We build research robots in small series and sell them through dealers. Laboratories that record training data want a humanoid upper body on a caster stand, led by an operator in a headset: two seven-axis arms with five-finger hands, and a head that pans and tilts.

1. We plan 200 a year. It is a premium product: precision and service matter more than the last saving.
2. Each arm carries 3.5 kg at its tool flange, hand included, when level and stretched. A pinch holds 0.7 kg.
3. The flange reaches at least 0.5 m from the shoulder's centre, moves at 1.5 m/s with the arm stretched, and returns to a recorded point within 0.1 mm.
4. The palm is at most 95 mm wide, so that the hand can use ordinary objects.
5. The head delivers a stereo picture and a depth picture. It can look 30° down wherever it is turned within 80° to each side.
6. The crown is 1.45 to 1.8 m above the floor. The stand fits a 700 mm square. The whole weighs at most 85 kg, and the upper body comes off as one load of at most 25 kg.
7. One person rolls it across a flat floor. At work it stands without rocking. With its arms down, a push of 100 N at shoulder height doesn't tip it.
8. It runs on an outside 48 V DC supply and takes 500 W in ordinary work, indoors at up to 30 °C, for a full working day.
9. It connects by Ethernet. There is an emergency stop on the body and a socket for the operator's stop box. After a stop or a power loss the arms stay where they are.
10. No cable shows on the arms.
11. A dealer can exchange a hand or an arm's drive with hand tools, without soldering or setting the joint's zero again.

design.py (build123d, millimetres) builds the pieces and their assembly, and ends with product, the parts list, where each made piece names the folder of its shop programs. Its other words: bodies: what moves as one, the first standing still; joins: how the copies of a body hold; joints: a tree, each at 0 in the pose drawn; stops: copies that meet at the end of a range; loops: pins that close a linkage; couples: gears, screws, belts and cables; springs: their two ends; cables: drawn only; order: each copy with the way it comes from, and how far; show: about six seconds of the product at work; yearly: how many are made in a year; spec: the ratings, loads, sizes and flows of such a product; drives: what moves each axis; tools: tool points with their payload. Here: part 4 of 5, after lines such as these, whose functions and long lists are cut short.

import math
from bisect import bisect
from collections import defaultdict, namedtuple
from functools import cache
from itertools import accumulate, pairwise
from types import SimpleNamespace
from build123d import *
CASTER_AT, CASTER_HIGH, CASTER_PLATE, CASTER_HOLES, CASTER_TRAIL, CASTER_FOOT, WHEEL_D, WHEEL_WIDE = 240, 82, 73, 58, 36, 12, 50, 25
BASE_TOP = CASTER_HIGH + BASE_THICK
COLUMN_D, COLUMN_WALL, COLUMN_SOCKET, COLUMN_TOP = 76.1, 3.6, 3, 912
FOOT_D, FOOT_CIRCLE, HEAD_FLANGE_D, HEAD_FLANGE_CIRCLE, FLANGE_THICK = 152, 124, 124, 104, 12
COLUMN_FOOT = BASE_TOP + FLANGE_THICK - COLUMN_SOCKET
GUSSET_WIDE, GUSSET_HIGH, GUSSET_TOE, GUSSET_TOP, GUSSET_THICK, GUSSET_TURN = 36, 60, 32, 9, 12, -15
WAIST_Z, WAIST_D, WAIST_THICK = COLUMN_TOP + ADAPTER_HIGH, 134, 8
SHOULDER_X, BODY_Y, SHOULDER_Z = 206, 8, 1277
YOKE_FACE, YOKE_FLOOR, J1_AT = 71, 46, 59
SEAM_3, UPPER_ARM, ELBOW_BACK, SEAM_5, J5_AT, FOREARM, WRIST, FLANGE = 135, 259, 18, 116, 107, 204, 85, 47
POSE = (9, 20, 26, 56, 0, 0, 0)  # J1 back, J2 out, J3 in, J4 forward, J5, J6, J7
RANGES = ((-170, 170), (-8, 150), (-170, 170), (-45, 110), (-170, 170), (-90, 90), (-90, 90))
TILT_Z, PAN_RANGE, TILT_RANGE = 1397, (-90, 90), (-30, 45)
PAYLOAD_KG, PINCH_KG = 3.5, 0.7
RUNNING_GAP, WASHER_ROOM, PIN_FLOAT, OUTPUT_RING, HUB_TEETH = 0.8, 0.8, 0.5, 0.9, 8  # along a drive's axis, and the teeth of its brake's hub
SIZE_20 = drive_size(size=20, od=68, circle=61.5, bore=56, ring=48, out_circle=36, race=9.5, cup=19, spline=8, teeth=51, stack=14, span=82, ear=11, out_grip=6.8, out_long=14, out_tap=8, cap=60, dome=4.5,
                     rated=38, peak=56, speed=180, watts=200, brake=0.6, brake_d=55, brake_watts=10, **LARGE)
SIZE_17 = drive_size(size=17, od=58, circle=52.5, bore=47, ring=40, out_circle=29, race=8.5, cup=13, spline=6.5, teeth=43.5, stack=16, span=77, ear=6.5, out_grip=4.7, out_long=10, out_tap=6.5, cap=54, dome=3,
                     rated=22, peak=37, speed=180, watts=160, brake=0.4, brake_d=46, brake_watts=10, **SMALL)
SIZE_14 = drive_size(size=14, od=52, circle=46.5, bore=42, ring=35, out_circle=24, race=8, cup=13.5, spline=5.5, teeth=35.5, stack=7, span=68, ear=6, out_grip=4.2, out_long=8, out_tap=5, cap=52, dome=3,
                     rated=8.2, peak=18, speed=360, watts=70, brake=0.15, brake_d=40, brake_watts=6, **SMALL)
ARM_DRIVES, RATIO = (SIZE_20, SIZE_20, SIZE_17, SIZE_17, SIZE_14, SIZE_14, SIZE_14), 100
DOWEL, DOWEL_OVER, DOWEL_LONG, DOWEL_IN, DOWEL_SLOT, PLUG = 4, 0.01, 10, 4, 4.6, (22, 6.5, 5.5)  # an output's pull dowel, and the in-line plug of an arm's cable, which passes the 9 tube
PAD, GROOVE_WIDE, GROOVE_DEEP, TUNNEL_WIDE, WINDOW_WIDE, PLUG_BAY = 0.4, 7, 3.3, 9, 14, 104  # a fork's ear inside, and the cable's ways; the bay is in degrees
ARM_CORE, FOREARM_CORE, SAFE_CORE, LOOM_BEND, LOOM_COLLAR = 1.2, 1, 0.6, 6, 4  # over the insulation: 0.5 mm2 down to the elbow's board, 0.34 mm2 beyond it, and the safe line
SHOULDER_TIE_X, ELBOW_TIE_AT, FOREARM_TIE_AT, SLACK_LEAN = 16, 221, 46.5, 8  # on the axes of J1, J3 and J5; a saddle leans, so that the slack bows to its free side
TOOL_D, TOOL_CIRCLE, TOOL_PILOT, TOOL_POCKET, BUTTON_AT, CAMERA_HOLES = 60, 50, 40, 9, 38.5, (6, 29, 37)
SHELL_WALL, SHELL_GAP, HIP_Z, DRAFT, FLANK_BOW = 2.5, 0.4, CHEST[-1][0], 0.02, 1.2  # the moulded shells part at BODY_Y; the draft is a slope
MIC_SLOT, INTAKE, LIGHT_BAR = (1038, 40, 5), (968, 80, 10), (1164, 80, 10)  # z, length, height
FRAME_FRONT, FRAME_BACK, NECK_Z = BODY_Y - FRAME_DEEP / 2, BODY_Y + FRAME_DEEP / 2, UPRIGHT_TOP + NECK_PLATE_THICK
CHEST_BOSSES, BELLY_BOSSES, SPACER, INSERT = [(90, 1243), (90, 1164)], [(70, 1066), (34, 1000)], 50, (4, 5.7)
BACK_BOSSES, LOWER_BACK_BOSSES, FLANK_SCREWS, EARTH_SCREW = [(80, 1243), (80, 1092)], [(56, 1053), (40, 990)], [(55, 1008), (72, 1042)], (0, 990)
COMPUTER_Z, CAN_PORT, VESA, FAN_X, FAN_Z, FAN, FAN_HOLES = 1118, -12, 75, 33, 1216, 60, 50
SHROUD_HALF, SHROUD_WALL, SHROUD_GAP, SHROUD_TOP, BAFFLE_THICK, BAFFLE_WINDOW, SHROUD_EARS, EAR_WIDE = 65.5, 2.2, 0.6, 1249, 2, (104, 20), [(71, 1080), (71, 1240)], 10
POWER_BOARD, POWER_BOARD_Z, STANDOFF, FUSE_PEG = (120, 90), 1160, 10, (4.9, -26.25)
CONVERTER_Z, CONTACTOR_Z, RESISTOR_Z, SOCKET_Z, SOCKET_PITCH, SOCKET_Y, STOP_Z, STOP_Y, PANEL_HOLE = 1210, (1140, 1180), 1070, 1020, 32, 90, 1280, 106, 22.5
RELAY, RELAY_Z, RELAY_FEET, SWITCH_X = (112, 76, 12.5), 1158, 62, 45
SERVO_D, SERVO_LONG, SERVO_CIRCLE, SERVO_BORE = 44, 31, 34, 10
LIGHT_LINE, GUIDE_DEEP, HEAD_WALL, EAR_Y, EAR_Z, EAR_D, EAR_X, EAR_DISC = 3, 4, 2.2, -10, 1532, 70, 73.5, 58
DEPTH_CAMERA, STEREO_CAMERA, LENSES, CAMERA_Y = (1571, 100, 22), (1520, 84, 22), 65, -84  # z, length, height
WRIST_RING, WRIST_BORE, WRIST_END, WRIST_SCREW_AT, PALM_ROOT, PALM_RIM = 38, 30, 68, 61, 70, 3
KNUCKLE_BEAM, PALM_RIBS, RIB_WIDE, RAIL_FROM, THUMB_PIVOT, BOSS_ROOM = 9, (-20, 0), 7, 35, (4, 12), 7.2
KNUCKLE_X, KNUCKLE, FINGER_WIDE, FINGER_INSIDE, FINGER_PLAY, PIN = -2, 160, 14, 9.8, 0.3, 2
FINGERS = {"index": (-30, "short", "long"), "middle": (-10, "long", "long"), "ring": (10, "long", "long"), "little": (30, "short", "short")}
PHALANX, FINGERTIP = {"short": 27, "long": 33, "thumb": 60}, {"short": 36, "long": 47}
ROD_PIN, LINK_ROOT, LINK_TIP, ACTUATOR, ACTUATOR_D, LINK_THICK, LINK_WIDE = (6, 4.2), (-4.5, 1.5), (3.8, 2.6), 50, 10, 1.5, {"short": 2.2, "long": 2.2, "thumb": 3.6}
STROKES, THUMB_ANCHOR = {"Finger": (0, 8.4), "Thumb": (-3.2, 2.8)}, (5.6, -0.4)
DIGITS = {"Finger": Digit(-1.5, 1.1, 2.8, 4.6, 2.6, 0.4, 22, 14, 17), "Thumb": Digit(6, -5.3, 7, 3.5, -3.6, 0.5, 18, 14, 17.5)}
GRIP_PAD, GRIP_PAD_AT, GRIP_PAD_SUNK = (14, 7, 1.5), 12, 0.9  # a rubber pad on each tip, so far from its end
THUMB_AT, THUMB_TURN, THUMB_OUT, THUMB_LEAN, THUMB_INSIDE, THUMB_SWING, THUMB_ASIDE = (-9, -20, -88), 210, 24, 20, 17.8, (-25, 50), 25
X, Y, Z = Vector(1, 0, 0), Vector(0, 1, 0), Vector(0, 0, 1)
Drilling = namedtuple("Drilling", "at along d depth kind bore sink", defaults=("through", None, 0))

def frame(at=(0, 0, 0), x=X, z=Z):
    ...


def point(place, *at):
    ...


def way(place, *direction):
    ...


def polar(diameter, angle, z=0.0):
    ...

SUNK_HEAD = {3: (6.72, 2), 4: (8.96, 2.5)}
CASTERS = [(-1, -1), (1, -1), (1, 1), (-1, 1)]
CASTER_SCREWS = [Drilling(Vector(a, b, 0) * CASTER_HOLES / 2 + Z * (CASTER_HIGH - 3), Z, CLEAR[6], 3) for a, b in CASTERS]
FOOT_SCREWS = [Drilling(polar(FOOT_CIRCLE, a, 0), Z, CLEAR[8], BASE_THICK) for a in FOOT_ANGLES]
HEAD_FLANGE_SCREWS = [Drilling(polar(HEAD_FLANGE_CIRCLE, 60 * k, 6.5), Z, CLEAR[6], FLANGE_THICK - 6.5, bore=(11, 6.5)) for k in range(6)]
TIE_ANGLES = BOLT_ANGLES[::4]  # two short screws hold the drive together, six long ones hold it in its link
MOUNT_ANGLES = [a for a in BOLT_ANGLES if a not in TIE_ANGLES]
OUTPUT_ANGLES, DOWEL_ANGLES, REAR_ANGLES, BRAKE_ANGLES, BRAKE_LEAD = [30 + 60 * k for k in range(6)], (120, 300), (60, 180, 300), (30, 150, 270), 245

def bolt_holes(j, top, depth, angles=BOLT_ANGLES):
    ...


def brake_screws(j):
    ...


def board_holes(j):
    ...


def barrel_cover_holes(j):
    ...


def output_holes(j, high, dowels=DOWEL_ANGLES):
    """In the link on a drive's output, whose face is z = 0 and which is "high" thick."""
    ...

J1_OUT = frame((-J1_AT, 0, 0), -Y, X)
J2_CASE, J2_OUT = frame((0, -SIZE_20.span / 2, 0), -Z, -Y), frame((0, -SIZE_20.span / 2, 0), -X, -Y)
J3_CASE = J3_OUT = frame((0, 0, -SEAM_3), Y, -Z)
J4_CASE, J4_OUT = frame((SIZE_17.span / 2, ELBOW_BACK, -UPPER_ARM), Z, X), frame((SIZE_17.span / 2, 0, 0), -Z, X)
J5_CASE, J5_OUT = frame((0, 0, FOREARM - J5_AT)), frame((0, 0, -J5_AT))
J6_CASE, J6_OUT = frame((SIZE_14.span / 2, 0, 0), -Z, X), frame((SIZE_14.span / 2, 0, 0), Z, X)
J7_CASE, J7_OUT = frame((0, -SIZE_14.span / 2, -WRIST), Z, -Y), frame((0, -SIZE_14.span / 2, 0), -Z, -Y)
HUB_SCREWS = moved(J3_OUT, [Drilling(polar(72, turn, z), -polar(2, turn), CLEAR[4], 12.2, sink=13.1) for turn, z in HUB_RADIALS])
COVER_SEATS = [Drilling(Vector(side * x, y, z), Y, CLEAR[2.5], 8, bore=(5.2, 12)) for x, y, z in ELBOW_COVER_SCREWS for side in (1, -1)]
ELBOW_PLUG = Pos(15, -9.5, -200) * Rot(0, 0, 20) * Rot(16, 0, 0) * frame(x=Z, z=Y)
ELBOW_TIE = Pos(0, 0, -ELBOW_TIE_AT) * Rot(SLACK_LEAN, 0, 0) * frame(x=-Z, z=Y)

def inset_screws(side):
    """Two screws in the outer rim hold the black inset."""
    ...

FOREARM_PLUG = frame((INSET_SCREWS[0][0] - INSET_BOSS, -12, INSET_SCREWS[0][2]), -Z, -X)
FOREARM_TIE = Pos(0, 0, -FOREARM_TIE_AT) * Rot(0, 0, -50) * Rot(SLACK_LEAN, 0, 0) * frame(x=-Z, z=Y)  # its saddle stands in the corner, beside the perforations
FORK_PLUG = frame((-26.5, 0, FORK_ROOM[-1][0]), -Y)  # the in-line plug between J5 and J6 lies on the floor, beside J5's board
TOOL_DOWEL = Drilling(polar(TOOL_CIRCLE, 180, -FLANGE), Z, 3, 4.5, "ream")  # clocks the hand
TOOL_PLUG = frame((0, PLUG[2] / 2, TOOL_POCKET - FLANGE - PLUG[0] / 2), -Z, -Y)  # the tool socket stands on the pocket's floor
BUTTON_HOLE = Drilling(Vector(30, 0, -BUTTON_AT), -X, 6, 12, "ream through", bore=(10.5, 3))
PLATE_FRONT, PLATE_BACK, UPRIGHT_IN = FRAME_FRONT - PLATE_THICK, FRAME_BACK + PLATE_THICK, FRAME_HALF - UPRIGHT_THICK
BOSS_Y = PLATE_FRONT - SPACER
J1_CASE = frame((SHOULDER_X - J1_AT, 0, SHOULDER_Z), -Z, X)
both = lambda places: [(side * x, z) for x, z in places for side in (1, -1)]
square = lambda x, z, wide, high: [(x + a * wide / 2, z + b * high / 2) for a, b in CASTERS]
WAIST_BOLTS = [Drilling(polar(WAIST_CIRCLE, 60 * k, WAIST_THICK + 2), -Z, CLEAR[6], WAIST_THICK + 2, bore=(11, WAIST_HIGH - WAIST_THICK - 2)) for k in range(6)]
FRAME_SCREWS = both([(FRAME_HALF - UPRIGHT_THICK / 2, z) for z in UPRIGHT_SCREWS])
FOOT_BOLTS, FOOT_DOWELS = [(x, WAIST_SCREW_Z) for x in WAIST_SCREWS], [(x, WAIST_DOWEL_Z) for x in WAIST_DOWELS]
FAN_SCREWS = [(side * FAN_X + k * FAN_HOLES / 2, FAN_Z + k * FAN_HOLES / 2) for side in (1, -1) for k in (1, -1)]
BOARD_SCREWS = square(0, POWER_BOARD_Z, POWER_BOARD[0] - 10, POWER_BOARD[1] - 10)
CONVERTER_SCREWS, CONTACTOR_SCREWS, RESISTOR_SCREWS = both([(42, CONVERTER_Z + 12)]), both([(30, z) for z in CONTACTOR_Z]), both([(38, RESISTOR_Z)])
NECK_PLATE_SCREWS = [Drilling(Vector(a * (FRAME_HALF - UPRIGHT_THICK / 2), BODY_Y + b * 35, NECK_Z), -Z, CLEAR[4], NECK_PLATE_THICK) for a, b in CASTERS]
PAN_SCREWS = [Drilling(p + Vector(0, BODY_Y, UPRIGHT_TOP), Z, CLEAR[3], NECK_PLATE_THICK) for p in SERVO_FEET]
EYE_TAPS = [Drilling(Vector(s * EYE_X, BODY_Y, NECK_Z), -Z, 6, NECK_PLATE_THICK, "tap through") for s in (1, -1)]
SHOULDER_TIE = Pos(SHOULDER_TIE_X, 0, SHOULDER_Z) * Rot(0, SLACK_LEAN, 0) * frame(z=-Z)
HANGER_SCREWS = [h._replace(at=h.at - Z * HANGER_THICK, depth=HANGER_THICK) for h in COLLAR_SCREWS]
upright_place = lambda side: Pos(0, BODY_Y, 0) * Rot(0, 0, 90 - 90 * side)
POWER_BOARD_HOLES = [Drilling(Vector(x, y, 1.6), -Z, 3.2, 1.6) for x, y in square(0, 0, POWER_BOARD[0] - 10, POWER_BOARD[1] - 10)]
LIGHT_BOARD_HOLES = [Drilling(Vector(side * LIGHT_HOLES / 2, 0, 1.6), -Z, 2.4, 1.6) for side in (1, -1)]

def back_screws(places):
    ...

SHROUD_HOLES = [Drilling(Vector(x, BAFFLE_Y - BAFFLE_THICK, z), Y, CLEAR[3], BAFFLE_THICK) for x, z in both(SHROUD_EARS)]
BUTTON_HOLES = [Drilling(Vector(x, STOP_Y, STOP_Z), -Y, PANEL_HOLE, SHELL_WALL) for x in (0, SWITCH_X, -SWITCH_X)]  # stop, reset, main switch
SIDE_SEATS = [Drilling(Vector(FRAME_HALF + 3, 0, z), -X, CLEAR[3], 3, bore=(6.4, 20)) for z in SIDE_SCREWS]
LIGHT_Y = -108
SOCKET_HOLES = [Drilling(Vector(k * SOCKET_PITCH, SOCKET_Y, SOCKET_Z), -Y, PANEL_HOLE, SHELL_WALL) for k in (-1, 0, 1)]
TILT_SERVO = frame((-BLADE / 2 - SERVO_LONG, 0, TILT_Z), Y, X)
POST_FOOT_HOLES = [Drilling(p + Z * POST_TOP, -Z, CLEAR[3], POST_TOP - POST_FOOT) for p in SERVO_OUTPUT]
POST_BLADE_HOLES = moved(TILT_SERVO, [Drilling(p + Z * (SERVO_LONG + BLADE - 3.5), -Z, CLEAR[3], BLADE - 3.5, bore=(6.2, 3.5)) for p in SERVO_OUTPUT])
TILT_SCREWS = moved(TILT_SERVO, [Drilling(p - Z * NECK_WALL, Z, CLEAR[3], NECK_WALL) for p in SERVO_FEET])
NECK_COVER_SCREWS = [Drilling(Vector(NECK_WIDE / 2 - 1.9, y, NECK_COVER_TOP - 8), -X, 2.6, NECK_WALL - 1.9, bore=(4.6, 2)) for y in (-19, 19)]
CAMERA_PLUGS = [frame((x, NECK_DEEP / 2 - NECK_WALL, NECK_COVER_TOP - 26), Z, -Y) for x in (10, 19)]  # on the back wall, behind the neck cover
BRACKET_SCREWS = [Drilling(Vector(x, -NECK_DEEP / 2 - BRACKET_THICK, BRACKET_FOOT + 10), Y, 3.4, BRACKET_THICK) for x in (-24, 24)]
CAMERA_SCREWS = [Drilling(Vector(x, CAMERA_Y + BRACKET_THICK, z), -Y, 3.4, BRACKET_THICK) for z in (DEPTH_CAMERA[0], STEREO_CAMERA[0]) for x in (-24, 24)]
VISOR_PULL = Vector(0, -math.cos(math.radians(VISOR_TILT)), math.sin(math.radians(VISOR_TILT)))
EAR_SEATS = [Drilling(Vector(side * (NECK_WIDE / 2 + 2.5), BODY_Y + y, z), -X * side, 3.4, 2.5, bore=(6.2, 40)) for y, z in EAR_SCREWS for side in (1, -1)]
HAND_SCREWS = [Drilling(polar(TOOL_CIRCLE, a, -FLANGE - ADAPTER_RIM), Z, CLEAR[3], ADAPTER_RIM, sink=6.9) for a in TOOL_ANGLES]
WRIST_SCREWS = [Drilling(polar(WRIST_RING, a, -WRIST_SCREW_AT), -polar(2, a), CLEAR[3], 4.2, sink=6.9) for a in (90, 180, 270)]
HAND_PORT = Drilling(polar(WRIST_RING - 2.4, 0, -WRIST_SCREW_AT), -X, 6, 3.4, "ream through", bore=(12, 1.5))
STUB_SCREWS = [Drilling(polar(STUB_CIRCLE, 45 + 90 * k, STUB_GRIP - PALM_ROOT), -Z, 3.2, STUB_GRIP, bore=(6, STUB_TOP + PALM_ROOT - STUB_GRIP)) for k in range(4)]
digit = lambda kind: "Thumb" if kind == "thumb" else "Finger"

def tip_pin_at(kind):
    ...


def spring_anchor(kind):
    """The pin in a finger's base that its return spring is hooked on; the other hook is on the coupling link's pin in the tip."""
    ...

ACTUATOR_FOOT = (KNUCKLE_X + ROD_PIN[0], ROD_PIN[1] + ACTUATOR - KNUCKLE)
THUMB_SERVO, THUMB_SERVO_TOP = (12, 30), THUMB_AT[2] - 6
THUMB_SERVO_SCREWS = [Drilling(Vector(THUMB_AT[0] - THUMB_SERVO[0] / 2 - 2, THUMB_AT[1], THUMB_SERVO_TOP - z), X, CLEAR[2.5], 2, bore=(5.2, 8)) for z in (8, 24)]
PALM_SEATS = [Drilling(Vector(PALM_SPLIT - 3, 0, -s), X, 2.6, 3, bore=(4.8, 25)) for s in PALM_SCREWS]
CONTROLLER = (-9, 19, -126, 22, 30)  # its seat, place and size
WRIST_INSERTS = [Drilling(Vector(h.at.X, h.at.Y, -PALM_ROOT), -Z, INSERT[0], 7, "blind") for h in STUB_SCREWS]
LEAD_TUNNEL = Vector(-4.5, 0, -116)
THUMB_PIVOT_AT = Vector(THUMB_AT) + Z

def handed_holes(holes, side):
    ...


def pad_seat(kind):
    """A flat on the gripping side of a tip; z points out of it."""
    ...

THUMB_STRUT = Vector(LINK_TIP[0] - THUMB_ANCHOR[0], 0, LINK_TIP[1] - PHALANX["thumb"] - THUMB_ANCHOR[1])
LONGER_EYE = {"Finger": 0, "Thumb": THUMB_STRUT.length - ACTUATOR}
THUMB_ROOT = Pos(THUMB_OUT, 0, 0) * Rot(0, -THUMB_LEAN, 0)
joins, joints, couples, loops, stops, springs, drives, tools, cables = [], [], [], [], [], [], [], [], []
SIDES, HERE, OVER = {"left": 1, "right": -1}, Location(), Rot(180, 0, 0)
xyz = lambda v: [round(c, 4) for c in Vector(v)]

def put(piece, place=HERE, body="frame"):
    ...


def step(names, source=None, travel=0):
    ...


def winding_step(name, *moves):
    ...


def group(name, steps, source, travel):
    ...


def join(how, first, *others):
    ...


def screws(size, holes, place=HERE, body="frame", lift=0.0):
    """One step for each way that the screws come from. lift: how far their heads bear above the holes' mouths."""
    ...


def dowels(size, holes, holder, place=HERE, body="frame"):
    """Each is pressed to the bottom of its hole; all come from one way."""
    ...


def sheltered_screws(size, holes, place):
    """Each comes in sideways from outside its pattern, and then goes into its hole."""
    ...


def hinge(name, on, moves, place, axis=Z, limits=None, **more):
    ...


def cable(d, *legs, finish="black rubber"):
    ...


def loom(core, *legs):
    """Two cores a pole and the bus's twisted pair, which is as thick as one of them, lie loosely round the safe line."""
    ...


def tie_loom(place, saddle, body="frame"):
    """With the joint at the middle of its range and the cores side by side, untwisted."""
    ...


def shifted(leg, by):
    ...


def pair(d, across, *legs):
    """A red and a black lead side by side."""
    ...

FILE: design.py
def backward(leg):
    return (*leg[:2], *((*p[:3], tuple(-c for c in p[3])) if len(p) > 3 else p for p in leg[:1:-1]))


def lay_stand():
    base, steps = put("Base plate", Pos(0, 0, CASTER_HIGH)), []
    for k, (a, b) in enumerate(CASTERS, 1):
        at, swivel, wheel = Pos(a * CASTER_AT, b * CASTER_AT, 0), f"caster {k}", f"wheel {k}"
        trailing = at * Rot(0, 0, 90 + 90 * b)
        axle = trailing * frame((0, -CASTER_TRAIL, WHEEL_D / 2), Y, X)
        parts = [put("Caster plate", at), *(put(piece, trailing, swivel) for piece in ("Caster body", "Caster dial")), put("Caster foot", trailing * Pos(0, CASTER_FOOT, 0), swivel), put("Caster wheel", axle, wheel)]
        hinge(swivel, "frame", swivel, at * Pos(0, 0, CASTER_HIGH - 10))
        hinge(wheel, swivel, wheel, axle)
        steps += [step(parts, -Z, 30), *sheltered_screws("ISO7380 M6x12", CASTER_SCREWS, at)]
    foot, tube, flange = put("Column foot", Pos(0, 0, BASE_TOP)), put("Column", Pos(0, 0, COLUMN_FOOT)), put("Column flange", Pos(0, 0, COLUMN_TOP - FLANGE_THICK))
    weldment = [step(foot), step(tube, Z, 20), step(flange, Z, 20)]
    join("weld", tube, foot, flange)  # MIG fillets
    for k in range(4):
        turn = Rot(0, 0, GUSSET_TURN + 90 * k)
        gusset = put("Gusset", turn * frame((COLUMN_D / 2, GUSSET_THICK / 2, BASE_TOP + FLANGE_THICK), X, -Y))
        join("weld", gusset, tube, foot)
        weldment.append(step(gusset, way(turn, X), 50))
    return [step(base), *steps, *group("column", weldment, Z, 30), *screws("ISO4762 M8x30", FOOT_SCREWS, Pos(0, 0, CASTER_HIGH)),
            step(put("Waist adapter", Pos(0, 0, COLUMN_TOP)), Z, 20), *sheltered_screws("ISO4762 M6x16", HEAD_FLANGE_SCREWS, Pos(0, 0, COLUMN_TOP - FLANGE_THICK))]


def bearing(j, place, outer_body, inner_body, seat=None, journal=None):
    """seat, journal: the copy that a ring is pressed in or on; a ring without one slides."""
    rings = put(f"Bearing outer ring, {j.family}", place, outer_body), put(f"Bearing inner ring, {j.family}", place, inner_body)
    for held, holder in zip(rings, (seat, journal)):
        if holder:
            join("press", held, holder)
    return list(rings)


def lay_drive(name, j, case, out, holder, driven):
    """Builds a drive aside and bolts it into its link. case, out: its place in the holding and in the driven link.
    The rotor is built first, in the open: its tail stands on an anvil while the front bearing and the wave generator are pressed to their shoulders. It is lowered into the stator on a mandrel in its bore,
    and pressed into the rear bearing, whose inner ring lies on a tube. Hub and encoder ring are pressed on with the shaft's nose on the anvil; only then is the cup turned on over the wave generator, by hand."""
    rotor, front, n = name + " rotor", way(case, Z), j.size
    fixed = lambda piece, place=HERE: put(piece, case * place, holder)
    spinning = lambda piece: put(piece, case, rotor)
    housing, stator, plate, shaft, magnets = fixed(f"Motor housing {n}"), fixed(f"Stator {n}"), fixed(f"Bearing plate {n}"), spinning(f"Rotor shaft {n}"), spinning(f"Rotor {n}")
    inner, flexspline, cam = put(f"Output bearing inner ring {n}", out, driven), put(f"Flexspline {n}", out, driven), spinning(f"Wave generator {n}")
    reducer = [fixed(f"Output bearing outer ring {n}"), fixed(f"Output lip seal {n}"), fixed(f"Circular spline {n}"), inner, flexspline, put(f"Input lip seal {n}", out, driven)]
    rear_bearing, front_bearing = (bearing(j, case * Pos(0, 0, -depth - j.bearing_wide), holder, rotor, journal=shaft) for depth in (j.rear_from, j.front_from))
    tube, hub, motor_ring, output_ring = put(f"Cable tube {n}", out, driven), spinning(f"Brake hub {n}"), spinning(f"Motor encoder ring {n}"), put(f"Output encoder ring {n}", out, driven)
    join("glue", stator, housing)
    join("glue", magnets, shaft)
    join("press", shaft, cam, hub, motor_ring)  # with retaining compound
    join("glue", tube, inner, output_ring)
    heads, board = (lambda angles: bolt_holes(j, j.seat - j.grip, 0, angles)), Pos(0, 0, -j.board_from) * OVER
    spindle = [step(shaft), step(magnets, front, 50), step(front_bearing, front, 30), step(fixed(f"Wave washer, {j.family}", Pos(0, 0, -j.front_from)), front, 30), step(plate, front, 30), step(cam, front, 30)]
    steps = [step(housing), step(stator, front, 55), step(rear_bearing, -front, 30), *group(rotor, spindle, front, 60), step(hub, -front, 30),
             step([fixed(f"Brake coil {n}"), spinning(f"Brake disc {n}")], -front, 25), *screws("ISO4762 M2x10", brake_screws(j), case, holder), step(motor_ring, -front, 15),
             step(reducer, front, 30), *screws(f"ISO4762 M{j.screw}x{j.mount_long - 5}", heads(TIE_ANGLES), case, holder), step(tube, front, 80), step(output_ring, -front, 15),
             step(fixed(f"Drive board, {j.family}", board), -front, 15), *screws("ISO4762 M2x5", board_holes(j), case * board, holder)]
    hinge(rotor, holder, rotor, case * Pos(0, 0, -j.seat))
    couples.append({"follows": rotor, "drive": name, "ratio": -RATIO, "between": [cam, flexspline], "unit": True})
    drives.append({"joint": name, "by": [stator, magnets], "rated": j.rated, "peak": j.peak, "speed": j.speed, "brake": True})
    return [*group(name + " drive", steps, front, j.span + 10), *screws(f"ISO4762 M{j.screw}x{j.mount_long}", heads(MOUNT_ANGLES), case, holder)]


def close_barrel(j, case, holder):
    """Both cables are plugged to the board while the barrel is still open."""
    seat = case * Pos(0, 0, -j.cover_from)
    cover = put(f"Barrel cover {j.size}", seat, holder)
    return cover, [step(cover, way(case, -Z), 15), *screws(f"ISO7380 M{j.screw}x8", barrel_cover_holes(j), seat, holder)]


def bolt_output(j, out, body, link, angles, high):
    """A piloted link is clocked by one pull dowel, a fork by two. They are tight in the link and slide in the output ring; once they are drawn, a barrel slides from between the ears."""
    pins = [put("Pull dowel", out * Rot(0, 0, a) * Pos(j.out_circle / 2, 0, -DOWEL_IN), body) for a in angles]
    join("press", link, *pins)  # with removable retaining compound
    size = f"{'ISO4762' if j.out_screw == 4 else 'ISO7380'} M{j.out_screw}x{j.out_long}"
    return [step(pins, way(out, Z), high + 15), *screws(size, output_holes(j, high, ()), out, body)]


def close_fork(j, case, out, holder, driven, fork, cover):
    """After a barrel has slid between the ears: screws on the driven side, the support pin on the other, and both caps."""
    pin = put(f"Support pin {j.size}", out * Pos(0, 0, -j.span), driven)
    support = bearing(j, case * Pos(0, 0, PIN_FLOAT - j.span), holder, driven, seat=cover)
    caps = [put(f"Ear cap {j.size}", out * Pos(0, 0, j.ear), driven), put(f"Ear cap {j.size}", out * Pos(0, 0, -j.span - j.ear) * OVER, driven)]
    join("press", pin, fork)  # with retaining compound
    join("glue", fork, *caps)  # transfer tape; prised off to reach the screws
    front = way(out, Z)
    return step(support, -front, 15), [*bolt_output(j, out, driven, fork, DOWEL_ANGLES, j.ear), step(pin, -front, 25), step(caps[0], front, 10), step(caps[1], -front, 10)]


def arm_frames(side):
    """Both arms are built of the same links: the right shoulder and wrist stand half a turn round."""
    back, out, inward, bent, twist, pitch, yaw = POSE
    half_turn = Rot(0, 0, 90 - 90 * side)
    f1 = Pos(side * SHOULDER_X, BODY_Y, SHOULDER_Z) * Rot(back, 0, 0)
    f2 = f1 * Rot(0, -side * out, 0)
    f3 = f2 * Rot(0, 0, -side * inward)
    f4 = f3 * Pos(0, ELBOW_BACK, -UPPER_ARM) * Rot(-bent, 0, 0)
    f5 = f4 * Pos(0, 0, -FOREARM) * Rot(0, 0, -side * twist)
    f6 = f5 * Rot(-pitch, 0, 0)
    f7 = f6 * Pos(0, 0, -WRIST) * Rot(0, side * yaw, 0)
    return f1 * half_turn, f2 * half_turn, f3, f4, f5 * half_turn, f6 * half_turn, f7 * half_turn


AXES = ("shoulder pitch", "shoulder roll", "arm twist", "elbow", "forearm twist", "wrist pitch", "wrist yaw")
LINKS = ("shoulder", "upper arm", "elbow link", "forearm", "wrist fork", "wrist cross", "hand")


def inner_plug(j):
    return (-j.tube_bore / 2 - 1.5, 0, -j.board_from - j.board_thick - 2, (1, 0, 0))


def into_tube(j, holder, case):
    """From the inner plug of a drive's board onto its axis, where the free stretch starts."""
    return (holder, case, inner_plug(j), (0, 0, inner_plug(j)[2] + LOOM_BEND, (0, 0, 1)))


def into_groove(driven, out, level=GROOVE_DEEP / 2):
    """From the end of a free stretch into the groove of the link on a drive's output."""
    return (driven, out, (0, 0, level - LOOM_BEND, (0, 0, 1)), (LOOM_BEND, 0, level, (1, 0, 0)))

def through_drive(j, holder, case, driven, out):
    return [into_tube(j, holder, case), into_groove(driven, out)]


def at_tie(body, place):
    return (body, place, (0, 0, 0, (1, 0, 0)))


def outer_plug(j):
    return (j.board / 2 - 2, 0, -j.board_from - j.board_thick - 1.7, (1, 0, 0))


def plug_ends(body, place):
    """Where a cable enters an in-line plug, and where the next one leaves it."""
    return [(body, place, (end * PLUG[0] / 2, 0, PLUG[2] / 2, (1, 0, 0))) for end in (-1, 1)]


def lay_harness(side, b, f, case, out):
    """Each length is a finished and tested loom. It is drawn through its drive's tube from the board's side and plugged there on the bench: the flat board plugs pass the 15 tubes, the in-line plugs the 9 tubes.
    At a fork its free end is fed through the floor first, and drawn on as the barrel slides in, with the cable in the ear's open groove. The loops let J3's and J5's drives be plugged outside their bores."""
    big, mid, small = SIZE_20, SIZE_17, SIZE_14
    floor, ear = 10.5, GROOVE_DEEP / 2  # the middle of the grooves in the yoke's floor and in an ear, from the output's face
    inward = lambda legs: [backward(leg) for leg in legs[::-1]]
    leaving = lambda j, body, place: (body, place, outer_plug(j), (j.od / 2 + 4, 0, 8 - j.cover_from))
    at_first_board = backward(("frame", case[0], outer_plug(big), (big.od / 2 + 4, 0, -big.board_from - 4)))
    cable(big.cable, ("frame", HERE, (side * 57, PLATE_BACK + 16, POWER_BOARD_Z + 25, (side, 0, 0)), (side * 78, PLATE_BACK, 1200), (side * 74, BODY_Y + 10, 1222)),
          at_first_board)
    port = CAN_PORT + 4 * side
    cable(2, ("frame", HERE, (port, -54, COMPUTER_Z - 50, (0, 0, -1)), (port, -36, 1044, (0, 1, 0)), (side * 26, -16, 1085), (side * 62, -14, 1190), (side * 72, BODY_Y - 4, 1222)), shifted(at_first_board, Y * 3), finish="green rubber")
    cable(1.6, ("frame", HERE, (side * 57, PLATE_BACK + 16, POWER_BOARD_Z + 1.25, (side, 0, 0)), (side * 73, PLATE_BACK, 1178), (side * 70, BODY_Y + 12, 1218)), shifted(at_first_board, Y * 5), finish="yellow plastic")  # safe line
    back_to_hanger = [(side * x, BODY_Y - ahead, SHOULDER_Z + up) for x, ahead, up in ((70, 7, 3), (55, 17, 3), (SHOULDER_TIE_X + 1, 18, 1), (SHOULDER_TIE_X - 8, 9, 1))]
    loom(ARM_CORE, ("frame", case[0], inner_plug(big)), ("frame", HERE, *back_to_hanger), at_tie("frame", upright_place(side) * SHOULDER_TIE), into_groove(b[0], out[0], floor), (b[0], out[0], (31, 0, floor, (1, 0, 0))),
         (b[0], out[1], (36, 0, ear, (-1, 0, 0))), *inward(through_drive(big, b[1], case[1], b[0], out[1])))
    turn = lambda d, start, angles, z0, z1: [tuple(polar(d, start + a, z0 + (z1 - z0) * k / (len(angles) - 1))) for k, a in enumerate(angles)]
    cable(big.cable, leaving(big, b[1], case[1]), (b[1], f[1], *turn(50, 90, range(45, 360, 45), -50, -64)), backward((b[1], case[2], outer_plug(mid))))
    elbow_in, elbow_out = plug_ends(b[2], f[2] * ELBOW_PLUG)
    loom(ARM_CORE, into_tube(mid, b[1], case[2]), at_tie(b[2], f[2] * ELBOW_TIE), (b[2], f[2], (6.5, 1, -ELBOW_TIE_AT - 7, (1, 0, 0)), (13, 0, -ELBOW_TIE_AT, (0, -0.2, 1))), elbow_in)
    cable(mid.cable, elbow_out, (b[2], f[2], (17, -3, -177), (14, 14, -180), (-2, 22, -193), (-16, 19, -210)), backward(leaving(mid, b[2], case[3])))
    forearm_in, forearm_out = plug_ends(b[3], f[3] * FOREARM_PLUG)
    loom(FOREARM_CORE, *through_drive(mid, b[2], case[3], b[3], out[3]), (b[3], out[3], (30, 0, ear, (1, 0, 0))), (b[3], f[3], (33, 3, -50), (25, 15, -58), (19, 16, -46), (23, -4, -38)), forearm_in)
    up_to_saddle = [(18, -7, -76), (12, -4, -68, (0, 0, 1)), (12, -3, -FOREARM_TIE_AT, (0, 0, 1)), (5.5, -2, 7 - FOREARM_TIE_AT)]
    loom(FOREARM_CORE, forearm_out, (b[3], f[3], *up_to_saddle), at_tie(b[3], f[3] * FOREARM_TIE), backward(into_tube(small, b[4], case[4])))
    fork_in, fork_out = plug_ends(b[4], f[4] * FORK_PLUG)
    cable(small.cable, (b[4], case[4], outer_plug(small)), (b[4], f[4], *turn(50, 0, (25, 60, 95, 130), 37, 37)), fork_in)
    loom(FOREARM_CORE, fork_out, (b[4], f[4], *turn(50, 0, (230, 270, 310), 37, 37)), (b[4], out[5], (35, 0, -6), (31, 0, 0), (24, 0, ear, (-1, 0, 0))), *inward(through_drive(small, b[5], case[5], b[4], out[5])))
    cable(small.cable, leaving(small, b[5], case[5]), (b[5], f[5], (-11, 11, -WRIST / 2)), backward(leaving(small, b[5], case[6])))
    tool_plug, tool_out = (b[6], f[6], (0, -PLUG[2] / 2, TOOL_POCKET - FLANGE - 3, (0, 1, 0))), plug_ends(b[6], f[6] * TOOL_PLUG)[1]
    loom(FOREARM_CORE, *through_drive(small, b[5], case[6], b[6], out[6]), (b[6], out[6], (26, 0, ear, (1, 0, 0)), (30.4, 0, -0.5, (1, 0, -1)), (34, 0, -8), (36.5, 0, -17)), tool_plug)
    cable(small.cable, tool_out, (b[6], f[6], (0, 0, -68), (-1, side * 7, -81), (-4, side * 9.5, -94, (0, 0, -1)), (-4, side * 9.5, -110, (0, 0, -1)), (-5, side * 12, CONTROLLER[2] + 10, (0, 0, -1))))
    pair(0.6, Y, (b[6], f[6], (BUTTON_HOLE.at.X - 3, 0, -BUTTON_AT, (-1, 0, 0)), (16, 0, -BUTTON_AT - 1.5), (PLUG[1] / 2, 0, TOOL_POCKET - FLANGE - 3, (-1, 0, 0))))  # the wrist button, on two poles of the tool socket


def lay_arm(name, side, hanger):
    f, b, axis = arm_frames(side), [f"{name} {link}" for link in LINKS], [f"{name} {a}" for a in AXES]
    case = [upright_place(side) * J1_CASE, f[1] * J2_CASE, f[1] * J3_CASE, f[2] * J4_CASE, f[4] * J5_CASE, f[5] * J6_CASE, f[5] * J7_CASE]
    out = [f[0] * J1_OUT, f[0] * J2_OUT, f[2] * J3_OUT, f[3] * J4_OUT, f[3] * J5_OUT, f[4] * J6_OUT, f[6] * J7_OUT]
    holder, driven = ["frame", b[1], b[1], b[2], b[4], b[5], b[5]], [b[0], b[0], b[2], b[3], b[3], b[4], b[6]]
    senses = (-X * side, -Y, -Z * side, -X, -Z * side, -X * side, Y)  # forward, outward, inward, bend, inward, forward, inward
    for k, (low, high) in enumerate(RANGES):
        drawn = POSE[k] * (-1 if k == 0 else 1)
        centre = case[k] * Pos(0, 0, -ARM_DRIVES[k].race / 2)
        hinge(axis[k], (["frame"] + b)[k], b[k], Location(centre.position, f[k].orientation), senses[k], (low - drawn, high - drawn))
    link = [put(piece, place, body) for piece, place, body in zip(("Shoulder yoke", "Upper arm", "Elbow link", f"Forearm, {name}", "Wrist fork", "Wrist cross", "Hand fork"), f, b)]
    drive = [lay_drive(axis[k], ARM_DRIVES[k], case[k], out[k], holder[k], driven[k]) for k in range(7)]
    barrel, fork = {}, {}
    for k, fork_link in ((1, 0), (3, 3), (5, 4), (6, 6)):
        cover, steps = close_barrel(ARM_DRIVES[k], case[k], holder[k])
        support, fork[k] = close_fork(ARM_DRIVES[k], case[k], out[k], holder[k], driven[k], link[fork_link], cover)
        barrel[k] = [*drive[k], *steps, support]
    down = [way(place, -Z) for place in f]
    hub, button = put("Twist hub", out[2], b[2]), put("Wrist button", f[6] * Plane(BUTTON_HOLE.at, z_dir=X).location, b[6])
    join("glue", button, link[6])  # retaining compound
    cover, inset = put("Elbow cover", f[2], b[2]), put("Forearm inset", f[3], b[3])
    plugs = [put("In-line plug", f[k] * place, b[k]) for k, place in ((2, ELBOW_PLUG), (3, FOREARM_PLUG), (6, TOOL_PLUG), (4, FORK_PLUG))]
    for plug, carrier in zip(plugs, (cover, inset, link[6], link[4])):
        join("glue", plug, carrier)  # transfer tape
    wrist = [step(link[4]), *group(b[5], [step(link[5]), *barrel[5], *barrel[6]], down[4], 80), *fork[5], winding_step(plugs[3], way(f[4], -FORK_PLUG.position.X, 0, 1), way(f[4], 0, 0, 70)), *drive[4]]
    forearm = [step(link[3]), *group(b[4], wrist, down[3], 25), *bolt_output(SIZE_14, out[4], b[3], link[3], DOWEL_ANGLES[:1], SIZE_14.out_grip),
               *group(f"{name} inset", [step(inset), step(plugs[1], way(f[3] * FOREARM_PLUG, Z), 10)], -down[3], 150), *screws("TAPPING 2.2x9.5", inset_screws(side), f[3], b[3]), tie_loom(f[3] * FOREARM_TIE, inset, b[3])]
    steps = [step(link[0], X * side, 40), *bolt_output(SIZE_20, out[0], b[0], link[0], DOWEL_ANGLES[:1], J1_AT - YOKE_FLOOR),
             *group(b[1], [step(link[1]), *drive[2], *barrel[1]], way(f[0], X), 110), *fork[1], tie_loom(upright_place(side) * SHOULDER_TIE, hanger),
             step(hub, down[1], 20), *bolt_output(SIZE_17, out[2], b[2], hub, DOWEL_ANGLES[:1], SIZE_17.out_grip),
             *group(b[2], [step(link[2]), *barrel[3]], down[2], 40), *screws("ISO10642 M4x16", [h._replace(at=h.at + h.along * (h.sink - SUNK_HEAD[4][0]) / 2) for h in HUB_SCREWS], f[2], b[2]),
             *group(f"{name} elbow cover", [step(cover), step(plugs[0], way(f[2] * ELBOW_PLUG, Z), 20), tie_loom(f[2] * ELBOW_TIE, cover, b[2])], way(f[2], -Y), 30), *screws("ISO7380 M2.5x8", COVER_SEATS, f[2], b[2]),
             *group(b[3], forearm, down[3], 90), *fork[3],
             step(link[6], down[6], 80), *fork[6], step(button, way(f[6], X), 12), step(plugs[2], down[6], 15), *dowels("3x8", [TOOL_DOWEL], link[6], f[6], b[6])]
    lay_harness(side, b, f, case, out)
    tools.append({"on": link[6], "at": xyz(point(f[6], 0, 0, -FLANGE)), "payload_kg": PAYLOAD_KG})
    return drive[0], steps + lay_hand(name, side, f[6], b[6])


def pin(length, place, x, z, body, y=0.0, head=1):
    """head: the side, +y or -y, that it is pushed in from."""
    return put(f"Pin {PIN}x{length}", place * frame((x, y - head * length / 2, z), X, Y * head), body)


def lay_finger(name, kind, tip_kind, root, place, palm_body, base_piece, tip_piece, side, head):
    """A base and a tip, which a link from the knuckle bends together against a return spring. side: -1 where link and spring change sides; head: where the link's root pin comes from."""
    base, tip, link, d = name, name + " tip", name + " link", DIGITS[digit(kind)]
    joint_at, (x0, z0), (x1, z1), link_y = place * Pos(0, 0, -PHALANX[kind]), LINK_ROOT, LINK_TIP, side * d.link_y
    along, (xa, za) = (tip_pin_at(kind) - Vector(x0, 0, z0)).normalized(), spring_anchor(kind)
    pull = (Vector(xa, 0, za) - tip_pin_at(kind)).normalized()
    coil = place * frame(tip_pin_at(kind) + Y * side * d.spring_y - pull * PIN / 2, Y, pull)
    parts = SimpleNamespace(base=put(base_piece, place, base), tip=put(tip_piece, joint_at, tip), pad=put("Grip pad", joint_at * pad_seat(tip_kind), tip),
                            link=put(f"Coupling link, {kind}", place * frame((x0, link_y - LINK_THICK / 2, z0), along, Y), link), spring=put(f"{digit(kind)} spring", coil, base))
    hinge(base, palm_body, base, place, Y)
    hinge(tip, base, tip, joint_at, Y)
    hinge(link, palm_body, link, place * Pos(x0, link_y, z0), Y)
    loops.append({"between": [link, tip], "at": list(point(joint_at, x1, link_y, z1)), "axis": list(way(place, Y))})
    springs.append({"copy": parts.spring, "from": [tip, xyz(coil.position)], "to": [base, xyz(point(coil, 0, 0, d.fitted))]})
    wide, narrow, short = (22, 17, 17) if kind == "thumb" else (FINGER_WIDE, 9, 8)
    parts.tip_pin, parts.joint_pin, parts.anchor_pin = pin(narrow, joint_at, x1, z1, tip), pin(wide, joint_at, 0, 0, base), pin(wide, place, xa, za, base)
    parts.root_pin = pin(short, place, x0, z0, palm_body, head=head)
    join("press", parts.base, parts.joint_pin, parts.anchor_pin)
    join("press", parts.tip, parts.tip_pin)
    join("press", root, parts.root_pin)
    join("glue", parts.pad, parts.tip)  # cyanoacrylate
    parts.padded = [step(parts.tip), step(parts.pad, way(joint_at * pad_seat(tip_kind), Z), 10)]
    return parts


def lay_actuator(name, kind, foot, on, pushes, **more):
    place = foot * Pos(0, 0, -LONGER_EYE[kind])
    case, push = put(f"{kind} actuator case", place, name + " actuator"), put(f"{kind} actuator rod", place, name + " rod")
    hinge(name + " actuator", on, name + " actuator", foot, Y)
    joints.append({"name": name + " curl", "type": "slide", "on": name + " actuator", "moves": name + " rod", "at": list(point(place, 0, 0, -30)), "axis": list(way(place, -Z)), "range": list(STROKES[kind]), **more})
    loops.append({"between": [name + " rod", pushes], "at": list(point(place, 0, 0, -ACTUATOR)), "axis": list(way(place, Y))})
    stops.extend({"joint": name + " curl", "at": end, "between": [push, case]} for end in STROKES[kind])
    drives.append({"joint": name + " curl", "by": [case, push], "rated": 100, "peak": 150, "speed": 15, "brake": False})
    return [case, push]


def lay_hand(name, side, f, hand):
    palm, back, across = put(f"Palm, {name}", f, hand), way(f, X), way(f, Y)
    seat, cy, cz, _, _ = CONTROLLER
    controller = put("Hand controller", f * frame((seat, side * cy, cz), Y, X), hand)
    join("glue", controller, palm)  # transfer tape
    # Thumb: a gear servo swings its base, and an actuator that stands on the base pushes its tip
    x, y, z = THUMB_AT
    thumb, swing = f"{name} thumb", f"{name} thumb swing"
    base_at = f * Pos(x, side * y, z) * Rot(0, 0, side * THUMB_TURN)
    root = base_at * THUMB_ROOT
    servo, shaft, base = put("Thumb servo case", f * Pos(x, side * y, THUMB_SERVO_TOP), hand), put("Thumb servo shaft", base_at * Pos(0, 0, THUMB_SERVO_TOP - z), swing), put("Thumb base", base_at, swing)
    join("glue", base, shaft)
    hinge(swing, hand, swing, base_at, Z * side, THUMB_SWING)
    drives.append({"joint": swing, "by": [servo, shaft], "rated": 0.4, "peak": 0.8, "speed": 120, "brake": False})
    t = lay_finger(thumb, "thumb", "thumb", base, root, swing, "Thumb body", "Thumb tip", 1, -side)
    thumb_foot = root * Pos(THUMB_ANCHOR[0], 0, THUMB_ANCHOR[1]) * Rot(0, math.degrees(math.atan(THUMB_STRUT.X / THUMB_STRUT.Z)), 0)
    actuator = lay_actuator(thumb, "Thumb", thumb_foot, swing, thumb + " tip")
    foot_pin, knuckle_pin, sideways = pin(17, root, *THUMB_ANCHOR, swing, head=-side), pin(22, root, 0, 0, thumb, head=-side), way(root, Y)
    join("press", base, foot_pin)
    join("press", t.base, knuckle_pin)
    tools.append({"on": t.pad, "at": xyz(point(root * Pos(0, 0, -PHALANX["thumb"]) * pad_seat("thumb"), 0, 0, GRIP_PAD[2])), "payload_kg": PINCH_KG})
    inserts = [(put("Threaded insert", f * Plane(h.at, z_dir=-h.along).location, hand), way(f, -h.along)) for h in WRIST_INSERTS]
    join("press", palm, *(insert for insert, _ in inserts))  # melted in
    pivot = put("Pin {}x{}".format(*THUMB_PIVOT), f * Pos(x, side * y, THUMB_PIVOT_AT.Z), hand)
    join("press", palm, pivot)
    steps = [step(palm), *(step(insert, source, 10) for insert, source in inserts), step(controller, back, 30), *group(swing, [step([servo, shaft]), step(base, way(f, Z), 20)], back, 50),
             *screws("ISO7380 M2.5x6", handed_holes(THUMB_SERVO_SCREWS, side), f, hand), step(pivot, way(f, Z), 40)]
    along_link = way(root, LINK_ROOT[0] - LINK_TIP[0], 0, LINK_ROOT[1] - LINK_TIP[1] + PHALANX["thumb"])
    thumb_steps = [*group(thumb, [*t.padded, step(t.base, way(root, Z), 20), step(t.joint_pin, sideways, 30), step(t.spring, way(root, Z), 75), step(actuator, way(root, Z), 75), step(t.link, along_link, 75),
                                  step([t.tip_pin, t.anchor_pin], sideways, 30)], way(root, -Z), 25),
                   step([knuckle_pin, t.root_pin, foot_pin], sideways * side * -1, 30)]
    # Fingers: each is pushed by a screw actuator that swings on a pin in the palm
    for finger, (y, kind, tip_kind) in FINGERS.items():
        title, knuckle = f"{name} {finger} finger", f * Pos(KNUCKLE_X, side * y, -KNUCKLE)
        t = lay_finger(title, kind, tip_kind, palm, knuckle, hand, f"Finger base, {kind}", f"Fingertip, {tip_kind}", side, side)
        foot = f * Pos(ACTUATOR_FOOT[0], side * y, ACTUATOR_FOOT[1])
        thumb_aside = {"after": {swing: THUMB_ASIDE}} if finger == "index" else {}  # otherwise the two meet in a pinch
        actuator, rod_pin = lay_actuator(title, "Finger", foot, hand, title, **thumb_aside), pin(FINGER_WIDE, knuckle, *ROD_PIN, title)
        join("press", rod_pin, t.base)
        steps += [*group(title, [*t.padded, step(t.link, way(f, Z), 15), step(t.tip_pin, across, 15), step(t.base, way(f, LINK_ROOT[0] - LINK_TIP[0], 0, PHALANX[kind]), 50), step(t.spring, way(f, Z), 45),
                                 step(actuator, back, 15), step([t.joint_pin, t.anchor_pin, rod_pin], across, 20)], back, 40),
                  winding_step(t.root_pin, across * side * (FINGER_WIDE / 2 + 4.2), back * -25)]  # from the gap beside its own lug, before the next finger is there
    long_pins = [pin(77, f, KNUCKLE_X, -KNUCKLE, hand, 1.5 * side, side), pin(70, f, *ACTUATOR_FOOT, hand, -0.5 * side, side)]
    join("press", palm, *long_pins)
    steps += [step(long_pins, across * side, 90), step(put(f"Hand back, {name}", f, hand), back, 30), *screws("TAPPING 2.2x9.5", PALM_SEATS, f, hand), *thumb_steps,
              step(put("Wrist stub", f, hand), way(f, Z), 15), *screws("ISO4762 M3x10", STUB_SCREWS, f, hand)]
    adapter, port = put("Hand adapter", f, hand), put("Hand port", f * Plane(HAND_PORT.at, z_dir=X).location, hand)
    join("glue", port, adapter)
    tunnel = (*LEAD_TUNNEL, (0, -side, 0))
    for y, _, _ in FINGERS.values():
        pair(0.6, Z, (hand, f, (seat + 4, side * (cy - 2), cz, (1, 0, 0)), tunnel if y < 0 else (seat + 5.5, side * (cy + y) / 2 + 0.1, cz + 7), (ACTUATOR_FOOT[0] - 5, side * y, cz + 12)))
    pair(0.6, Z, (hand, f, (seat + 4, side * (cy - 6), cz + 6), tunnel, (x + 3, side * (THUMB_AT[1] + 6), cz + 8, (0, -side, 0))))
    round_hub = [(x + p.X, side * (THUMB_AT[1] + p.Y), THUMB_AT[2] + 6.2) for p in (polar(11, a) for a in (20, -40, -100))]
    pair(0.6, Y, (hand, f, (seat + 4, side * (cy - 8), cz + 12), (-4.5, side * 8, -110), (-4.5, side * 8, -96), (-3.5, side * 7, -86), (-3, side * 3, -82.8, (0, -side, 0)), (-3, -side * 10, -82.8, (0, -side, 0)), *round_hub), (swing, base_at, (10, 0, 6.2, (1, 0, 0))),
         (thumb + " actuator", thumb_foot, (0, 0, 7), (3.6, 0, 0, (0, 0, -1)), (3.6, 0, -3.5 - LONGER_EYE["Thumb"])))
    pair(0.6, Y, (hand, f, (HAND_PORT.at.X - 2.5, 0, -WRIST_SCREW_AT, (-1, 0, 0)), (6, 0, -WRIST_SCREW_AT), (2.5, 0, -68), (2, side * 6, -79), (-5, side * 11.5, -94), (-5, side * 11.5, -110), (seat + 4, side * cy, cz + 12)))
    return [step(adapter, way(f, -Z), 20), *screws("ISO10642 M3x8", [h._replace(at=h.at + Z * (h.sink - SUNK_HEAD[3][0]) / 2) for h in HAND_SCREWS], f, hand), step(port, back, 15),
            *group(f"{name} palm", steps, way(f, -Z), 30), *screws("ISO10642 M3x10", [h._replace(at=h.at + h.along * (h.sink - SUNK_HEAD[3][0]) / 2) for h in WRIST_SCREWS], f, hand)]


def lay_head(hanger):
    neck = Pos(0, BODY_Y, 0)
    pan_at, tilt_at = neck * Pos(0, 0, NECK_Z), neck * TILT_SERVO
    pan, tilt = [put("Neck servo case", pan_at), put("Neck servo output", pan_at, "neck")], [put("Neck servo case", tilt_at, "head"), put("Neck servo output", tilt_at, "neck")]
    hinge("neck pan", "frame", "neck", pan_at * Pos(0, 0, SERVO_LONG - 5), Z, PAN_RANGE)
    hinge("neck tilt", "neck", "head", tilt_at * Pos(0, 0, SERVO_LONG - 5), Z, TILT_RANGE)
    drives.extend({"joint": joint, "by": by, "rated": 2, "peak": 4, "speed": speed, "brake": False} for joint, by, speed in (("neck pan", pan, 180), ("neck tilt", tilt, 120)))
    base = [step(put("Neck plate")), step(pan, Z, 20), *screws("ISO4762 M3x14", PAN_SCREWS), step(put("Collar"), Z, 50), step(hanger, -Z, 20), *screws("TAPPING 2.9x19", HANGER_SCREWS)]
    facing = lambda y, z: frame((0, y, z), X, -Y)
    cameras = [step(put("Camera bracket", HERE, "head")), step([put("Depth camera", facing(CAMERA_Y, DEPTH_CAMERA[0]), "head"), put("Stereo camera", facing(CAMERA_Y, STEREO_CAMERA[0]), "head")], -Y, 20),
               *screws("ISO7380 M3x6", CAMERA_SCREWS, HERE, "head")]
    *shells, guide, strip, visor, bezel = [put(piece, HERE, "head") for piece in ("Head shell, left", "Head shell, right", "Light guide", "Light strip", "Visor", "Camera bezel")]
    ears = [put("Ear disc", frame((side * EAR_X, EAR_Y, EAR_Z), Y, X * side), "head") for side in (1, -1)]
    for shell, ear in zip(shells, ears):
        join("glue", shell, guide, ear)  # transfer tape; the ear disc and the face are prised off to open the head
    join("glue", visor, guide, bezel)
    join("glue", strip, guide)
    housing, plugs = put("Neck housing", neck, "head"), [put("Camera plug", neck * place, "head") for place in CAMERA_PLUGS]
    join("glue", housing, *plugs)  # transfer tape
    head = [step(put("Neck post", neck, "neck"), Z, 20), *screws("ISO4762 M3x16", POST_FOOT_HOLES, neck, "neck"),
            *group("neck housing", [step(housing), step(tilt, X, 90), *screws("ISO7380 M3x8", TILT_SCREWS, neck, "head")], Z, 70), *screws("ISO4762 M3x10", POST_BLADE_HOLES, neck, "neck"),
            *group("cameras", cameras, -Y, 130), *screws("TAPPING 2.9x9.5", BRACKET_SCREWS, neck, "head"), *(winding_step(plug, Y * -12, X * 40) for plug in plugs),
            step(put("Neck cover", neck, "head"), X, 15), *screws("TAPPING 2.2x9.5", NECK_COVER_SCREWS, neck, "head"),
            step(shells[0], X, 80), step(shells[1], -X, 80), *screws("TAPPING 2.9x9.5", EAR_SEATS, HERE, "head"), step(ears[0], X, 10), step(ears[1], -X, 10),
            *group("light ring", [step(guide), step(strip, -VISOR_PULL, 200)], -Y, 160), *group("face", [step(visor), step(bezel, Y, 160)], -Y, 160)]
    return [*group("neck plate", base, Z, 20), *screws("ISO4762 M4x16", NECK_PLATE_SCREWS)], head

def lay_torso(shoulder_drives, neck_plate):
    forward, rearward = (lambda x, y, z: frame((x, y, z), X, -Y)), (lambda x, y, z: frame((x, y, z), -X, Y))
    from_behind = lambda y, spots: [Drilling(Vector(x, y, z), -Y, 0, 0) for x, z in spots]
    from_before = lambda y, spots: [Drilling(Vector(x, y, z), Y, 0, 0) for x, z in spots]
    waist = Pos(0, 0, WAIST_Z)
    waist_plate, uprights, relay = put("Waist plate", waist), [put("Upright", upright_place(side)) for side in (1, -1)], frame((UPRIGHT_IN, BODY_Y, RELAY_Z), Z, -X)
    foot_dowels = lambda holes: dowels("5x12", [h._replace(depth=8) for h in holes], waist_plate)
    with_relay = [step(uprights[0]), step(put("Safety relay", relay), -X, 20), *screws("ISO7380 M3x8", [Drilling(Vector(side * RELAY_FEET, 0, 3), -Z, 0, 0) for side in (1, -1)], relay)]
    steps = [step(waist_plate, Z, 20), *screws("ISO4762 M6x20", WAIST_BOLTS, waist), *foot_dowels(from_before(FRAME_FRONT, FOOT_DOWELS)), *foot_dowels(from_behind(FRAME_BACK, FOOT_DOWELS)),
             step(put("Front plate"), -Y, 20), *screws("ISO4762 M6x16", from_before(PLATE_FRONT, FOOT_BOLTS)), *group("left upright", with_relay, Y, 20), step(uprights[1], Y, 20),
             *screws("ISO4762 M4x10", from_before(PLATE_FRONT, FRAME_SCREWS)), step(put("Computer", forward(0, PLATE_FRONT, COMPUTER_Z)), -Y, 20), *screws("ISO4762 M4x10", from_behind(FRAME_FRONT, square(0, COMPUTER_Z, VESA, VESA))),
             step([put("Fan", forward(side * FAN_X, PLATE_FRONT, FAN_Z)) for side in (1, -1)], -Y, 20), *screws("ISO4762 M4x20", from_before(PLATE_FRONT - 15, FAN_SCREWS)),
             step([put("Shroud spacer", forward(x, PLATE_FRONT, z)) for x, z in both(SHROUD_EARS)], -Y, 15), step(put("Fan shroud"), -Y, 50), *screws("ISO7380 M3x6", SHROUD_HOLES), *shoulder_drives, *neck_plate]
    chest, belly, bar = put("Chest shell"), put("Belly shell"), put("Light bar")
    chest_liners, belly_liners = [put("Chest grille"), put("Vent insert, left"), put("Vent insert, right")], [put("Belly grille"), put("Microphone grille"), put("Intake grille")]
    join("glue", chest, *chest_liners)
    join("glue", belly, bar, *belly_liners)

    def spacers(shell, spots):
        inserts = [put("Threaded insert", rearward(x, BOSS_Y, z)) for x, z in both(spots)]
        join("press", shell, *inserts)  # melted in
        return [step(inserts, Y, 130), step([put("Shell spacer", rearward(x, BOSS_Y, z)) for x, z in both(spots)], Y, 130)]

    light = forward(0, LIGHT_Y + 1.6, LIGHT_BAR[0] - 3)
    steps += [*group("belly", [step(belly), step(belly_liners, Y, 130), step(bar, Y, 130), step(put("Light board", light), Y, 15),
                               *screws("TAPPING 2.2x6.5", [h._replace(at=h.at - Z * 1.6, along=Z) for h in LIGHT_BOARD_HOLES], light), *spacers(belly, BELLY_BOSSES)], -Y, 150),
              *screws("ISO7380 M3x8", from_behind(FRAME_FRONT, both(BELLY_BOSSES))),
              *group("chest", [step(chest), step(chest_liners, Y, 150), *spacers(chest, CHEST_BOSSES)], -Y, 150), *screws("ISO7380 M3x8", from_behind(FRAME_FRONT, both(CHEST_BOSSES)))]
    units = [put(piece, forward(0, FRAME_BACK, z)) for piece, spots in (("Converter", CONVERTER_SCREWS), ("Contactor", CONTACTOR_SCREWS), ("Braking resistor", RESISTOR_SCREWS)) for _, z in spots[::2]]
    board = rearward(0, PLATE_BACK + STANDOFF, POWER_BOARD_Z)
    steps += [*group("back plate", [step(put("Back plate")), step(units, -Y, 20), *screws("ISO7380 M3x6", from_before(FRAME_BACK - 3, CONVERTER_SCREWS + CONTACTOR_SCREWS + RESISTOR_SCREWS)),
                                    step([put("Standoff", rearward(x, PLATE_BACK, z)) for x, z in BOARD_SCREWS], Y, 15), step(put("Power board", board), Y, 15), *screws("ISO7380 M3x6", POWER_BOARD_HOLES, board)], Y, 70),
              *screws("ISO4762 M6x16", from_behind(PLATE_BACK, FOOT_BOLTS)), *screws("ISO4762 M4x10", from_behind(PLATE_BACK, FRAME_SCREWS)),
              step(put("Earth lug", rearward(EARTH_SCREW[0], PLATE_BACK, EARTH_SCREW[1])), Y, 10), *screws("ISO7380 M3x6", from_behind(PLATE_BACK + 0.8, [EARTH_SCREW])),
              *(step(put(f"Flank panel, {name}"), X * side, 70) for name, side in SIDES.items()), *screws("TAPPING 2.9x13", from_behind(PLATE_BACK, both(FLANK_SCREWS)))]
    sockets = [put(piece, rearward(h.at.X, SOCKET_Y, SOCKET_Z)) for piece, h in zip(("Network socket", "Power inlet", "Stop box socket"), SOCKET_HOLES)]
    steps += [*group("lower back", [step(put("Lower back shell")), step(sockets, Y, 40), step([put("Panel nut", forward(h.at.X, SOCKET_Y - SHELL_WALL, SOCKET_Z)) for h in SOCKET_HOLES], -Y, 30)], Y, 130), *screws("ISO7380 M3x8", back_screws(LOWER_BACK_BOSSES)),
              step([put("Lifting eye", Pos(h.at)) for h in EYE_TAPS], Z, 40)]
    for name, side in SIDES.items():
        steps += [step(put(f"Side shell, {name}"), X * side, 50), *screws("ISO7380 M3x10", SIDE_SEATS, upright_place(side))]
    buttons = [put(piece, rearward(*h.at)) for piece, h in zip(("Stop button", "Reset button", "Main switch"), BUTTON_HOLES)]
    back = [step(put("Back shell")), step(buttons, Y, 50), step([put("Panel nut", forward(*(h.at - Y * SHELL_WALL))) for h in BUTTON_HOLES], -Y, 40)]
    return steps, [*group("back", back, Y, 130), *screws("ISO7380 M3x8", back_screws(BACK_BOSSES))]  # the back shell goes on last, when the arms are plugged to J1's boards
